We want to sell a base rail kit that lets an owner mount a fifth-wheel trailer hitch in a pickup bed. The hitch drops onto the rails, gets pinned, and comes out again without tools when the bed is needed. Plan on 20,000 kits a year. It's a mid-priced accessory, so cost matters, but it holds a trailer, so strength comes first.

It has to take standard hitches. Their feet are 559 mm apart front to back, and 254, 520.7 or 736.6 mm apart across the truck. Each foot has a tab up to 12.7 mm thick that goes into a slot 43 mm long, and is locked by a 1/2 in pin running level, front to back. Allow 20 kN down on the coupling, which sits 420 mm above the rails, and 40 kN forward in a hard stop. Nothing may let go.

One kit should suit most trucks. Chassis frames are roughly 750 to 900 mm wide over their outsides. Beds have thin corrugated floors with grooves about 8 mm deep, and some have a hollow crossmember about 70 mm deep right where a bolt wants to go. There's 1,220 mm between the wheel arches, and with the hitch out nothing should stand more than 40 mm above the floor. One person should be able to tighten everything from under the truck with ordinary hand tools. Keep the packed box under 25 kg. It lives outdoors, in rain and road salt.

# The design

**What the trailer does to the truck**

The 20 kN coupling load stands on four feet, so each takes 5 kN down. The hard stop is worse. It tips the hitch forward about its front feet, and the rear feet pull up with 40 × 420 / 559 = 30 kN. Half the coupling load, 10 kN, holds them down. That leaves 20 kN, or 10 kN up at each rear corner. The front feet then press down with 20 kN each. Each foot also pushes forward with 10 kN.

A thin floor can't hold 10 kN of uplift, so the load must reach the chassis frame. The floor can still help with the downward load, because crossmembers lie under it.

**Two rails across the bed, four brackets to the frame**

Two separate rails lie across the bed, one under each row of feet. A single plate under all four feet would span 559 mm front to back, and most of that steel would only join the two rows. The hitch itself sets the distance between the rails when they are fitted.

Brackets made for each truck would fit best, but every truck would then need its own kit. I use four L-brackets with slotted feet instead, and the fitter drills the frame through their legs.

**A rail that hides the pin**

The tab has to drop through the rail and be pinned below the surface. A flat bar has no room for that. A rectangular tube has, but bolts through it would crush it, and it has no flanges to bolt down.

A hat section gives both: a raised crown with the slots, and a flange each side for the bolts. It is 150 mm wide, 26.5 mm high and 5 mm thick, in S355 steel. There is 21.5 mm of height under the crown for a 12.7 mm pin. The length is 1,092 mm, which puts bolts outside the widest slot pair and still fits between the wheel arches.

The six crown slots are 43 × 14.3 mm, at 127, 260.35 and 368.3 mm either side of the middle. A 12.7 mm tab keeps over 1 mm of play after coating.

The walls slope at 63°, so they come off a straight-acting punch freely. The slope complicates the pin holes. A round 15 mm hole would leave a level opening only 15 × sin 63° − 5 × cos 63° = 11.1 mm high, and the pin would not pass. The holes are therefore oblong, punched 15 × 25.4 mm in the flat. They run into the bends, so they must be pierced before forming.

**Bolting through a soft floor**

Each rail takes five 1/2 in carriage bolts: four near its ends and one in the middle. The square neck sits in a 14 mm square hole and cannot turn, so one spanner from below is enough. Hexagon heads would need a second spanner in the bed.

There are 18 square holes to choose from. They lie 58 mm off the rail's centre line, which just keeps the 27 mm bolt head on the flat of the flange.

Tightened to 100 N m, a bolt pulls 100 / (0.2 × 0.0127) = 39 kN. That would flatten a corrugation, so an 8 mm U-shaped spacer fills the groove under each bolt. A backing block spreads the load under the floor at each centre bolt, where there is no bracket. For a hollow crossmember there are two 70 mm tube spacers with 114.3 mm bolts.

With a friction coefficient of 0.15, ten bolts grip with 10 × 39 × 0.15 = 59 kN against the 40 kN forward push, but only those in a bracket pass it to the frame.

**Brackets that find the bolts**

The brackets are 60 × 10 mm S355 strip with a 111 mm foot. Three slots, centred 48, 66.5 and 85 mm from the frame, meet rail holes at 402, 431, 474 and 520 mm from the middle. Together they reach frames from 621 to 957 mm wide. Small gaps remain between the ranges, and moving the rail up to about 5 mm sideways closes them. On most frames only one bolt at each end of a rail meets a slot, and the other grips the floor alone.

There are two leg lengths, 146 and 178 mm, with three and four frame holes. One left and one right of each goes in the kit.

The bracket's strength depends on the slot used. If the clamped foot stays parallel to the rail, the strip must bend fully at the corner (532 N m) and at the slot (406 N m). With the bolt in the middle of the first slot that takes 938 / 43 = 21.8 kN. On the second it is 15.3 kN and on the last 11.7 kN.

Strip 7 mm thick would make the bracket about 30% lighter, and its tighter bend would let the first slot stand 8 mm nearer the frame. But it would hold only 8.4 kN on the second slot and 6.3 kN on the last, and the rear corners pull up with 10 kN whichever slot is used. Even at 10 mm, with the bolt at the far end of the last slot, the brackets hold only (532 + 406) / 85.9 = 10.9 kN, and that if the foot stays parallel, so the uplift test must include this setting. The fitting rule is to use the first slot wherever it lines up.

The slots lie 13 mm off the strip's centre line. That leaves nearly 10 mm of steel at each edge, about the strip's own thickness, so they can be pierced cleanly.

**Making 20,000 kits a year**

The rails come to 44 km a year. At 10 m a minute a roll-forming line would finish that in about two weeks, so I press them. Slit strip is pierced flat, pre-formed and cropped. A second die finishes the hat and pierces the square holes. This asks for one thickness throughout, generous bends (9.5 mm inside) and rounded flange corners.

The brackets are pierced, bent and cropped in a progressive die, with the slots mirrored for the two hands. U spacers are notched and cropped from strip of their own width. Backing blocks are sawn from bar and drilled, and tube spacers are sawn from drawn tube.

Rails and brackets get 80 µm of powder coat, and the holes allow for it. The small steel pieces are zinc plated.

**What we buy**

All fasteners are standard 1/2-13: ten short carriage bolts, two long ones, and ten hex nuts with split and conical washers. The conical washer bridges the bracket's slot. Eight ribbed-neck bolts and serrated flange nuts hold the brackets to the frame. The ribs bite the frame's hole, so these too need only one spanner. A long carriage bolt takes over the nut and washers of the short one it replaces.

**Fitting it to the truck**

The kit ships loose.

1. Centre the rear rail and drill the floor.
2. Slide in the spacers and drop the carriage bolts.
3. From below, add brackets, backing block, washers and nuts, all loose.
4. Set the hitch in the rail to place the front rail, then drill and bolt that.
5. Drill the frame through the bracket legs, draw the frame bolts through from inside with a length of the fitter's own wire, and start the flange nuts.
6. Tighten rails to brackets, then brackets to frame.
7. Check that the hitch lifts out freely, then pin it.

**Check against the brief**

- *Standard hitches:* met. All three spacings are there, and a level 12.7 mm pin passes both walls through openings about 14.6 mm high and 15 mm wide.
- *20 kN down, feet 736.6 mm apart:* met as a steady load for the rail, and for the brackets if their feet stay parallel. With the bolt at the far end of the last slot a bracket sees 5 × 85.9 / 2 = 215 N m, against 270 at yield through the slot. The rail's section modulus through a slot and its pin holes is about 2,970 mm³. Held only at the outermost holes, it sees 5,000 × (520 − 368.3) / 2,970 = 255 MPa, against a yield of 355. Fatigue at the pierced slots and the bracket's corner still has to be worked out.
- *20 kN down, closer feet:* missed by the rail alone. Held at 520 mm by brackets alone, it would reach 437 MPa at the middle pair and 662 at the inner pair, against 355. It needs a deeper rail.
- *Hard stop, forward push:* not shown. The ten rail bolts grip with 59 kN against 40, but part of that goes into the bed floor and not through the brackets. With one bolt in each bracket, those four grip with only 4 × 39 × 0.15 = 23 kN; past that they slip and bear on the slots' sides. The brackets' sideways bending and twist must be worked out before the truck test.
- *Hard stop, front feet:* missed by the rail and brackets alone. Held at 431 mm, the front rail would see 20,000 × 62.7 / 2,970 = 422 MPa, past yield, and at worst 20 × (520 − 127) = 7,860 N m. On the last slot a bracket holds as little as 10.9 kN against 20, even if its foot stays parallel. The share that the floor and its crossmembers can bear must be worked out, and the rail and brackets made strong enough for the rest, before the test.
- *Hard stop, uplift:* missed as a general claim, because of the rail and, if a foot tips, the brackets. The brackets hold at least 10.9 kN against 10 on every slot if their feet stay parallel, though beyond the first slot they take a set. If a foot tips, its corner alone holds as little as 532 / 85.9 = 6.2 kN, so the bracket needs thicker strip or a shorter reach. With the widest feet and bolts at 431 mm the rail sees 211 MPa. With bolts at 474 mm the rail is at yield. At the 520 mm holes or with closer feet, the other rail bolts and the bed must share the load. That, and the last bracket slot, need a test on a truck before we rate those fittings. The floor can't be counted on for it, so the rail must carry the uplift between its brackets: at worst 10 × (520 − 127) = 3,930 N m, against 2,970 × 355 / 1,000 = 1,054 N m at yield now. A deeper hat in stronger steel has to be worked out, within the 40 mm height; it will add weight.
- *Frames 750 to 900 mm wide:* met for fit, with the small sideways shift.
- *Grooved floors and hollow crossmembers:* met for depth, with 8 mm and 70 mm spacers. In a groove narrower than 51 mm the U spacer must be laid lengthwise before the bolt drops in. Two neighbouring end bolts need this too, as they stand at most 46 mm apart. The 25 mm tube won't pass through the bolt's own hole, so the fitter may have to open the crossmember from below.
- *Between the wheel arches:* met, 1,092 mm against 1,220.
- *Height with the hitch out:* met as drawn, 26.5 mm against 40; the deeper rail must stay within that.
- *Hitch out without tools:* met. Pull the pins and lift.
- *One person tightening from below:* to be tested. No bolt needs holding from above.
- *Box under 25 kg:* open until the new rail and brackets are weighed. The kit is 21.1 kg as drawn, which leaves 3.9 kg for the packaging and the extra steel.
- *Rain and salt:* to be tested.
- *Cost:* not costed.

**Open points**

The model that follows doesn't have the deeper rail or stronger brackets yet.
- Rail section, bracket strength, fatigue, and the box weight that comes with them: hold up release.
- Hard-stop tests on a truck, for forward push, front feet and uplift: hold up release.

design.py (build123d, millimetres) builds the pieces and their assembly, and ends with product, the parts list, where each made piece names the folder of its shop programs. Its other words: bodies: what moves as one, the first standing still; joins: how the copies of a body hold; order: each copy with the way it comes from, and how far; beside: lies by the product; part_of: the larger machine; carries: the load of its use; yearly: how many are made in a year; spec: the ratings, loads, sizes and flows of such a product; tools: tool points with their payload.

FILE: design.py
"""Fifth-wheel base rail kit, unpacked: two rails, four frame brackets and their hardware."""

from math import radians, tan

from build123d import *


KINGPIN_N = 20000  # 4,500 lb vertical rating
BRAKING_N = 40000  # an 18,000 lb trailer stopped at 0.5 g
STRONG, MILD = "structural steel S355", "mild steel S235"
BOLT_D, BOLT_PITCH = 12.7, 25.4 / 13  # 1/2-13 UNC, ASME B1.1
CLEAR_D = 14.3  # 9/16 in clearance for 1/2 in bolts and hitch tabs

# Base rail: a hat section
RAIL_L, RAIL_W, RAIL_H, RAIL_T = 1092, 150, 26.5, 5
CROWN_W, WALL_ANGLE, RAIL_BEND_R, RAIL_CORNER_R = 55, 63, 9.5, 13
TAB_PITCHES = (254, 520.7, 736.6)  # the industry-standard fifth-wheel pattern: hitch tabs 10, 20.5 or 29 in apart
TAB_X = [side * pitch / 2 for pitch in TAB_PITCHES for side in (-1, 1)]
TAB_SLOT_L, TAB_SLOT_R = 43, 2.5
CROWN_HOLE_X, CROWN_HOLE_D = (-435, 435), 12.7
SQUARE, SQUARE_R = 14, 0.8  # takes the largest neck of an ASME B18.5 1/2 in carriage bolt after coating
SQUARE_X = [0] + [side * x for x in (402, 431, 474, 520) for side in (-1, 1)]
SQUARE_Y = (-58, 58)
PIN_SLOT_W = 15  # a 1/2 in pull pin passes level through both walls
PIN_SLOT_FLAT_Y, PIN_SLOT_FLAT_L = 35, 25.4  # the oblong holes as punched in the flat; they draw in as the hat is formed
PIN_SLOT_Y, PIN_SLOT_L, PIN_SLOT_R = 32.2, 17.6, 7  # the same holes in the formed wall, from above; their cut faces are drawn upright
SHOULDER_Y = (CROWN_W - RAIL_T * tan(radians(WALL_ANGLE / 2))) / 2  # corners of the plate's middle line
HEEL_Y = SHOULDER_Y + (RAIL_H - RAIL_T) / tan(radians(WALL_ANGLE))

# Frame brackets: sizes from the outside of the corner
BRACKET_T, BRACKET_W, FOOT_L = 10, 60, 111  # hot-rolled strip, 60 x 10
BRACKET_BEND_R = 17.8  # tight enough to keep the first slot and its washer on the flat
LONG_HOLES = (50, 95, 128, 160)
SHORT_HOLES = LONG_HOLES[:3]
LEG_END = 18  # past the last hole
# Slots: place along the foot and off its centre line; the two in line take any two neighbouring bolts of a rail's end
FOOT_SLOTS, FOOT_SLOT_L = ((48, 13), (66.5, -13), (85, 13)), 26
LEFT, RIGHT = 1, -1

# Spacers
SPACER_L, SPACER_W, SPACER_T = 50.8, 25.4, 8  # 2 x 1 in: fills a corrugation of the bed
NOTCH_W, NOTCH_DEPTH, NOTCH_R = SQUARE, 17.3, 1.5  # square-ended, to go right home round the neck of a carriage bolt
BLOCK_L, BLOCK_W, BLOCK_T = 63.5, 25.4, 12.7  # 1 x 1/2 in bar: under the bed, on a rail's centre bolt
BLOCK_SINK_D = 21  # a countersink on the bed's side clears the corners of the bolt's neck
TUBE_L, TUBE_D = 70, 25  # keeps a hollow crossmember from being crushed
TUBE_WALL = 3  # the bore clears the corners of the bolt's neck

# Bought fasteners
HEAD_D, HEAD_H, HEAD_RIM, NECK, NECK_L = 27, 6.5, 1, 12.9, 6.7  # ASME B18.5 carriage bolt
RAIL_BOLT_L = 50.8
LONG_BOLT_L = 114.3  # reaches through a tube spacer, and takes the nut and washers of the rail bolt it replaces
FRAME_BOLT_L, FRAME_HEAD_D, FRAME_HEAD_H = 38.1, 26, 6
RIB_D, RIB_ROOT_D, RIB_L, RIBS = 14, 13, 8, 24  # the ribs bite a 17/32 in hole in the frame
TIP_CHAMFER = 1
NUT_AF, NUT_H = 19.05, 11.1  # ASME B18.2.2
FLANGE_D, FLANGE_T, FLANGE_NUT_H = 26, 2, 12.7
LOCK_D, LOCK_BORE, LOCK_T, LOCK_GAP = 22, 13, 3.2, 1  # ASME B18.21.1
CONE_D, CONE_BORE, CONE_T, CONE_DISH = 27, 13.5, 2.4, 0.8  # bridges a bracket's slot

RAILS_AT = [Location((0, 0, 0)), Location((46, 450, 0), -0.6)]
HEAP_AT = Location((-7, 134, 0), -18)
UP = (Align.CENTER, Align.CENTER, Align.MIN)
DOWN = (Align.CENTER, Align.CENTER, Align.MAX)


def hat_section(width):
    with BuildSketch() as section:
        with BuildLine():
            low, high = RAIL_T / 2, RAIL_H - RAIL_T / 2
            half = [(SHOULDER_Y, high), (HEEL_Y, low), (width / 2, low)]
            FilletPolyline([(-y, z) for y, z in reversed(half)] + half, radius=RAIL_BEND_R + RAIL_T / 2)
        trace(line_width=RAIL_T)
    return section.sketch


def make_base_rail():
    with BuildPart() as rail:
        with BuildSketch(Plane.YZ):
            add(hat_section(RAIL_W))
        extrude(amount=RAIL_L / 2, both=True)
        fillet(rail.edges().filter_by(Axis.Z), RAIL_CORNER_R)
        with BuildSketch():
            with Locations([(x, y) for x in SQUARE_X for y in SQUARE_Y]):
                RectangleRounded(SQUARE, SQUARE, SQUARE_R)
            with Locations([(x, 0) for x in TAB_X]):
                RectangleRounded(TAB_SLOT_L, CLEAR_D, TAB_SLOT_R)
            with Locations([(x, 0) for x in CROWN_HOLE_X]):
                Circle(CROWN_HOLE_D / 2)
            with Locations([(x, side * PIN_SLOT_Y) for x in TAB_X for side in (-1, 1)]):
                RectangleRounded(PIN_SLOT_W, PIN_SLOT_L, PIN_SLOT_R)
        extrude(amount=RAIL_H, mode=Mode.SUBTRACT)
    return rail.part


def frame_bracket(holes, hand):
    """On edge: the leg lies along x, the foot along y to the side of its hand."""
    mid = BRACKET_T / 2
    with BuildPart() as bracket:
        with BuildSketch():
            with BuildLine():
                FilletPolyline((holes[-1] + LEG_END, hand * mid), (mid, hand * mid), (mid, hand * FOOT_L), radius=BRACKET_BEND_R + mid)
            trace(line_width=BRACKET_T)
        extrude(amount=BRACKET_W)
        with BuildSketch(Plane.XZ):
            with Locations([(x, BRACKET_W / 2) for x in holes]):
                Circle(CLEAR_D / 2)
        extrude(amount=BRACKET_T, both=True, mode=Mode.SUBTRACT)
        with BuildSketch(Plane.YZ):
            with Locations([(hand * along, BRACKET_W / 2 + off) for along, off in FOOT_SLOTS]):
                SlotOverall(FOOT_SLOT_L, CLEAR_D)
        extrude(amount=BRACKET_T, mode=Mode.SUBTRACT)
    return bracket.part


def make_long_bracket_left():
    return frame_bracket(LONG_HOLES, LEFT)


def make_long_bracket_right():
    return frame_bracket(LONG_HOLES, RIGHT)


def make_short_bracket_left():
    return frame_bracket(SHORT_HOLES, LEFT)


def make_short_bracket_right():
    return frame_bracket(SHORT_HOLES, RIGHT)


def make_u_spacer():
    with BuildPart() as spacer:
        with BuildSketch():
            Rectangle(SPACER_L, SPACER_W)
            with Locations((0, SPACER_W / 2)):
                RectangleRounded(NOTCH_W, 2 * NOTCH_DEPTH, NOTCH_R, mode=Mode.SUBTRACT)
        extrude(amount=SPACER_T)
    return spacer.part


def make_backing_block():
    with BuildPart() as block:
        Box(BLOCK_L, BLOCK_W, BLOCK_T)
        with Locations((0, 0, BLOCK_T / 2)):
            CounterSinkHole(CLEAR_D / 2, BLOCK_SINK_D / 2, counter_sink_angle=90)
    return block.part


def make_tube_spacer():
    with BuildPart() as tube:
        Cylinder(TUBE_D / 2, TUBE_L)
        Hole(TUBE_D / 2 - TUBE_WALL)
    return tube.part


def carriage_bolt(length):
    with BuildPart() as bolt:
        with BuildSketch(Plane.XZ):
            with BuildLine():
                Polyline((HEAD_D / 2, HEAD_RIM), (HEAD_D / 2, 0), (0, 0), (0, HEAD_H))
                TangentArc((0, HEAD_H), (HEAD_D / 2, HEAD_RIM), tangent=(1, 0))
            make_face()
        revolve()
        Box(NECK, NECK, NECK_L, align=DOWN)
        Cylinder(BOLT_D / 2, length, align=DOWN)
        chamfer(bolt.edges().sort_by(Axis.Z)[0], TIP_CHAMFER)
    return bolt.part


def make_rail_bolt():
    return carriage_bolt(RAIL_BOLT_L)


def make_long_bolt():
    return carriage_bolt(LONG_BOLT_L)


def make_frame_bolt():
    with BuildPart() as bolt:
        Cylinder(FRAME_HEAD_D / 2, FRAME_HEAD_H, align=UP)
        fillet(bolt.edges().sort_by(Axis.Z)[-1], FRAME_HEAD_H / 2)
        with BuildSketch():
            Polygon([Vector((RIB_D if k % 2 else RIB_ROOT_D) / 2, 0).rotate(Axis.Z, k * 180 / RIBS) for k in range(2 * RIBS)], align=None)
        extrude(amount=-RIB_L)
        Cylinder(BOLT_D / 2, FRAME_BOLT_L, align=DOWN)
        chamfer(bolt.edges().sort_by(Axis.Z)[0], TIP_CHAMFER)
    return bolt.part


def hexagon(height):
    """A nut's body, with chamfered corners."""
    with BuildPart() as body:
        Cylinder(0.6 * NUT_AF, height, align=UP)
        chamfer(body.edges().filter_by(GeomType.CIRCLE), 0.11 * NUT_AF)
        with BuildSketch():
            RegularPolygon(NUT_AF / 2, 6, major_radius=False)
        extrude(amount=height, mode=Mode.INTERSECT)
    return body.part


def make_hex_nut():
    with BuildPart() as nut:
        add(hexagon(NUT_H))
        Hole(BOLT_D / 2)
    return nut.part


def make_flange_nut():  # the teeth under the flange are left out
    with BuildPart() as nut:
        add(hexagon(FLANGE_NUT_H))
        Cylinder(FLANGE_D / 2, FLANGE_T, align=UP)
        with Locations((0, 0, FLANGE_T)):
            Cone(FLANGE_D / 2, 0.48 * NUT_AF, FLANGE_T, align=UP)
        Hole(BOLT_D / 2)
    return nut.part


def make_lock_washer():  # drawn flat
    with BuildPart() as washer:
        with BuildSketch():
            Circle(LOCK_D / 2)
            Circle(LOCK_BORE / 2, mode=Mode.SUBTRACT)
            Rectangle(LOCK_D, LOCK_GAP, align=(Align.MAX, Align.CENTER), mode=Mode.SUBTRACT)
        extrude(amount=LOCK_T)
    return washer.part


def make_conical_washer():
    with BuildPart() as washer:
        with BuildSketch(Plane.XZ):
            Polygon((CONE_BORE / 2, 0), (CONE_D / 2, CONE_DISH), (CONE_D / 2, CONE_DISH + CONE_T), (CONE_BORE / 2, CONE_T), align=None)
        revolve()
    return washer.part


def in_heap(x, y, z=0, turn=0):
    return HEAP_AT * Location((x, y, z), turn)


def lying(x, y, z, turn=0):
    """A bolt or tube on its side, with its head toward +x before it is turned."""
    return in_heap(x, y, z, turn) * Rot(0, 90, 0)


STACKS = ((-13, 38, 0), (39, 38, 0), (73, 114, 90), (73, 166, 90), (-62, 11, -5))
SPACERS = [in_heap(x, y, z, turn) for z in (0, SPACER_T) for x, y, turn in STACKS]
BLOCKS = [in_heap(54, 6, BLOCK_W / 2) * Rot(-90, 0, 0), in_heap(-72, 169, BLOCK_T / 2, 90)]
TUBES = [lying(x, y, 2 * SPACER_T + TUBE_D / 2, turn) for x, y, turn in ((-3, 38, 180), (73, 128, -90))]
LONG_BOLTS = [tube * Pos(TUBE_D / 2 - TUBE_WALL - BOLT_D / 2, 0, TUBE_L / 2 + NECK_L) for tube in TUBES]
HEADS = [(15, 10, 0), (-72, 85, -90)] + [(x, 93 + 28 * row, 0) for row in range(4) for x in (-7, 52)]
RAIL_BOLTS = [lying(x, y, HEAD_D / 2, turn) for x, y, turn in HEADS]
LOCK_WASHERS = [in_heap(x, y, 0, turn) * Pos(-RAIL_BOLT_L / 3, 0) for x, y, turn in HEADS]
ON_END = [(-66, 38), (83, 27)] + [(-63 + 27 * k, 65) for k in range(6)]
FRAME_BOLTS = [in_heap(x, y, FRAME_HEAD_H) * Rot(180, 0, 0) for x, y in ON_END]
NUT_Z = 2 * BOLT_PITCH - RAIL_BOLT_L
FLANGE_NUT_Z = 2 * BOLT_PITCH + FLANGE_NUT_H - FRAME_BOLT_L

if __name__ == "__main__":
    rail, spacer, block, tube = make_base_rail(), make_u_spacer(), make_backing_block(), make_tube_spacer()
    rail_bolt, long_bolt, frame_bolt = make_rail_bolt(), make_long_bolt(), make_frame_bolt()
    hex_nut, flange_nut, lock_washer, conical_washer = make_hex_nut(), make_flange_nut(), make_lock_washer(), make_conical_washer()
    assembly = Compound(children=[
        *[place * rail for place in RAILS_AT],  # Base rail
        Location((-310, 183, 0), 144) * make_long_bracket_left(),  # Long bracket left-1
        Location((-143, 174, 0), 141.5) * make_short_bracket_left(),  # Short bracket left-1
        Location((162, 190, 0), 23) * make_short_bracket_right(),  # Short bracket right-1
        Location((324, 195, 0), 23.5) * make_long_bracket_right(),  # Long bracket right-1
        *[place * spacer for place in SPACERS],  # U spacer
        *[place * block for place in BLOCKS],  # Backing block
        *[place * tube for place in TUBES],  # Tube spacer
        *[place * long_bolt for place in LONG_BOLTS],  # Long bolt
        *[place * rail_bolt for place in RAIL_BOLTS],  # Rail bolt
        *[place * Pos(0, 0, NUT_Z + NUT_H) * conical_washer for place in RAIL_BOLTS],  # Conical washer
        *[place * lock_washer for place in LOCK_WASHERS],  # Lock washer
        *[place * Pos(0, 0, NUT_Z) * hex_nut for place in RAIL_BOLTS],  # Hex nut
        *[place * frame_bolt for place in FRAME_BOLTS],  # Frame bolt
        *[place * Pos(0, 0, FLANGE_NUT_Z) * Rot(180, 0, 0) * flange_nut for place in FRAME_BOLTS],  # Flange nut
    ])


def copies(name, places):
    return [f"{name}-{k + 1}" for k in range(len(places))]


def made(folder, material, finish):
    return {"folder": folder, "material": material, "finish": finish}


def bought(name, grams, finish="zinc steel", **more):
    return {"bought": name, "material": "steel", "finish": finish, "grams": grams, **more}


def thread(male, start, end):
    return [{"male": male, "d": BOLT_D, "pitch": BOLT_PITCH, "from": [0, 0, start], "to": [0, 0, end]}]


def drop(*names):
    return {"put": list(names), "from": [0, 0, 1], "travel": 80}


def bolt_sets(places, bolt, *others):
    """The others go over each bolt's tip, and the set is laid down."""
    for k, place in enumerate(places, 1):
        steps = [{"put": [f"{name}-{k}"], "from": list(-Plane(place).z_dir), "travel": LONG_BOLT_L} for name in others]
        yield {"group": f"{bolt} set {k}", "steps": [{"put": [f"{bolt}-{k}"]}, *steps]}
        yield drop(f"@{bolt} set {k}")


POWDER, YELLOW_ZINC = "#6f7f79 paint", "#c4b466 zinc"
RAILS = ["Base rail-1", "Base rail-2"]
BRACKETS = ["Long bracket left-1", "Short bracket left-1", "Short bracket right-1", "Long bracket right-1"]
HARDWARE = {"U spacer": SPACERS, "Backing block": BLOCKS, "Tube spacer": TUBES, "Long bolt": LONG_BOLTS, "Lock washer": LOCK_WASHERS,
            "Rail bolt": RAIL_BOLTS, "Conical washer": RAIL_BOLTS, "Hex nut": RAIL_BOLTS, "Frame bolt": FRAME_BOLTS, "Flange nut": FRAME_BOLTS}
LOWER, UPPER = copies("U spacer", STACKS), copies("U spacer", SPACERS)[len(STACKS):]
product = {
    "name": "Fifth-wheel base rail kit",
    "yearly": 20000,
    "pieces": {
        "Base rail": made("base_rail", STRONG, POWDER),
        "Long bracket left": made("long_bracket_left", STRONG, POWDER),
        "Long bracket right": made("long_bracket_right", STRONG, POWDER),
        "Short bracket left": made("short_bracket_left", STRONG, POWDER),
        "Short bracket right": made("short_bracket_right", STRONG, POWDER),
        "U spacer": made("u_spacer", MILD, "zinc steel"),
        "Backing block": made("backing_block", MILD, YELLOW_ZINC),
        "Tube spacer": made("tube_spacer", STRONG, "zinc steel"),
        "Rail bolt": bought("carriage bolt 1/2-13 x 2 in, Grade 5, zinc plated", 70, threads=thread(True, -RAIL_BOLT_L, -NECK_L)),
        "Long bolt": bought("carriage bolt 1/2-13 x 4-1/2 in, Grade 5, zinc plated", 133, threads=thread(True, -LONG_BOLT_L, -NECK_L)),
        "Frame bolt": bought("ribbed-neck bolt 1/2-13 x 1-1/2 in, Grade 5, zinc plated", 63, threads=thread(True, -FRAME_BOLT_L, -RIB_L)),
        "Hex nut": bought("hex nut 1/2-13, Grade 5, yellow zinc plated", 17, YELLOW_ZINC, threads=thread(False, 0, NUT_H)),
        "Flange nut": bought("serrated flange nut 1/2-13, Grade 5, zinc plated", 23, threads=thread(False, 0, FLANGE_NUT_H)),
        "Lock washer": bought("split lock washer 1/2 in, zinc plated", 6),
        "Conical washer": bought("conical washer 1/2 in, zinc plated", 8),
    },
    "bodies": {"kit": []},
    "part_of": "pickup truck",
    "beside": BRACKETS + [copy for name, places in HARDWARE.items() for copy in copies(name, places)],
    "joins": [
        *[[upper, lower, "rests"] for upper, lower in zip(UPPER, LOWER)],
        *[["Tube spacer-1", spacer, "rests"] for spacer in UPPER[:2]],
        *[["Tube spacer-2", spacer, "rests"] for spacer in UPPER[2:4]],
        *[[f"Long bolt-{k}", f"Tube spacer-{k}", "rests"] for k in (1, 2)],
    ],
    "carries": [{"on": [rail], "newtons": KINGPIN_N / 2} for rail in RAILS],  # it comes in at two slots, not at the middle
    "spec": {
        "loads": [{"on": rail, "newtons": newtons / 4, "way": way, "at": list((place * Pos(x, CLEAR_D, RAIL_H)).position)}
                  for newtons, way in ((KINGPIN_N, [0, 0, -1]), (BRAKING_N, [0, 1, 0]))
                  for rail, place in zip(RAILS, RAILS_AT) for x in TAB_X[-2:]],  # the hitch's four feet
        "mates": [["Base rail-1", "fifth-wheel hitch tabs and 1/2 in pull pins"], ["Rail bolt-1", "1/2-13"], ["Frame bolt-1", "1/2-13"]],
        "swap": {"pull": [0, 0, 1], "grip": "Base rail-1", "tools": True, "undo": copies("Hex nut", RAIL_BOLTS)[:5]},  # one rail at a time
        "grams": 21100,
        "watts": 0,
    },
    # On the truck the order is spacers, rails, bolts, brackets, washers, nuts, frame bolts; this one lays the kit out
    "order": [
        {"put": RAILS},
        drop(*BRACKETS, *LOWER, *copies("Backing block", BLOCKS), *copies("Lock washer", LOCK_WASHERS)),
        drop(*UPPER),
        *bolt_sets(LONG_BOLTS, "Long bolt", "Tube spacer"),
        *bolt_sets(RAIL_BOLTS, "Rail bolt", "Conical washer", "Hex nut"),
        *bolt_sets(FRAME_BOLTS, "Frame bolt", "Flange nut"),
    ],
}
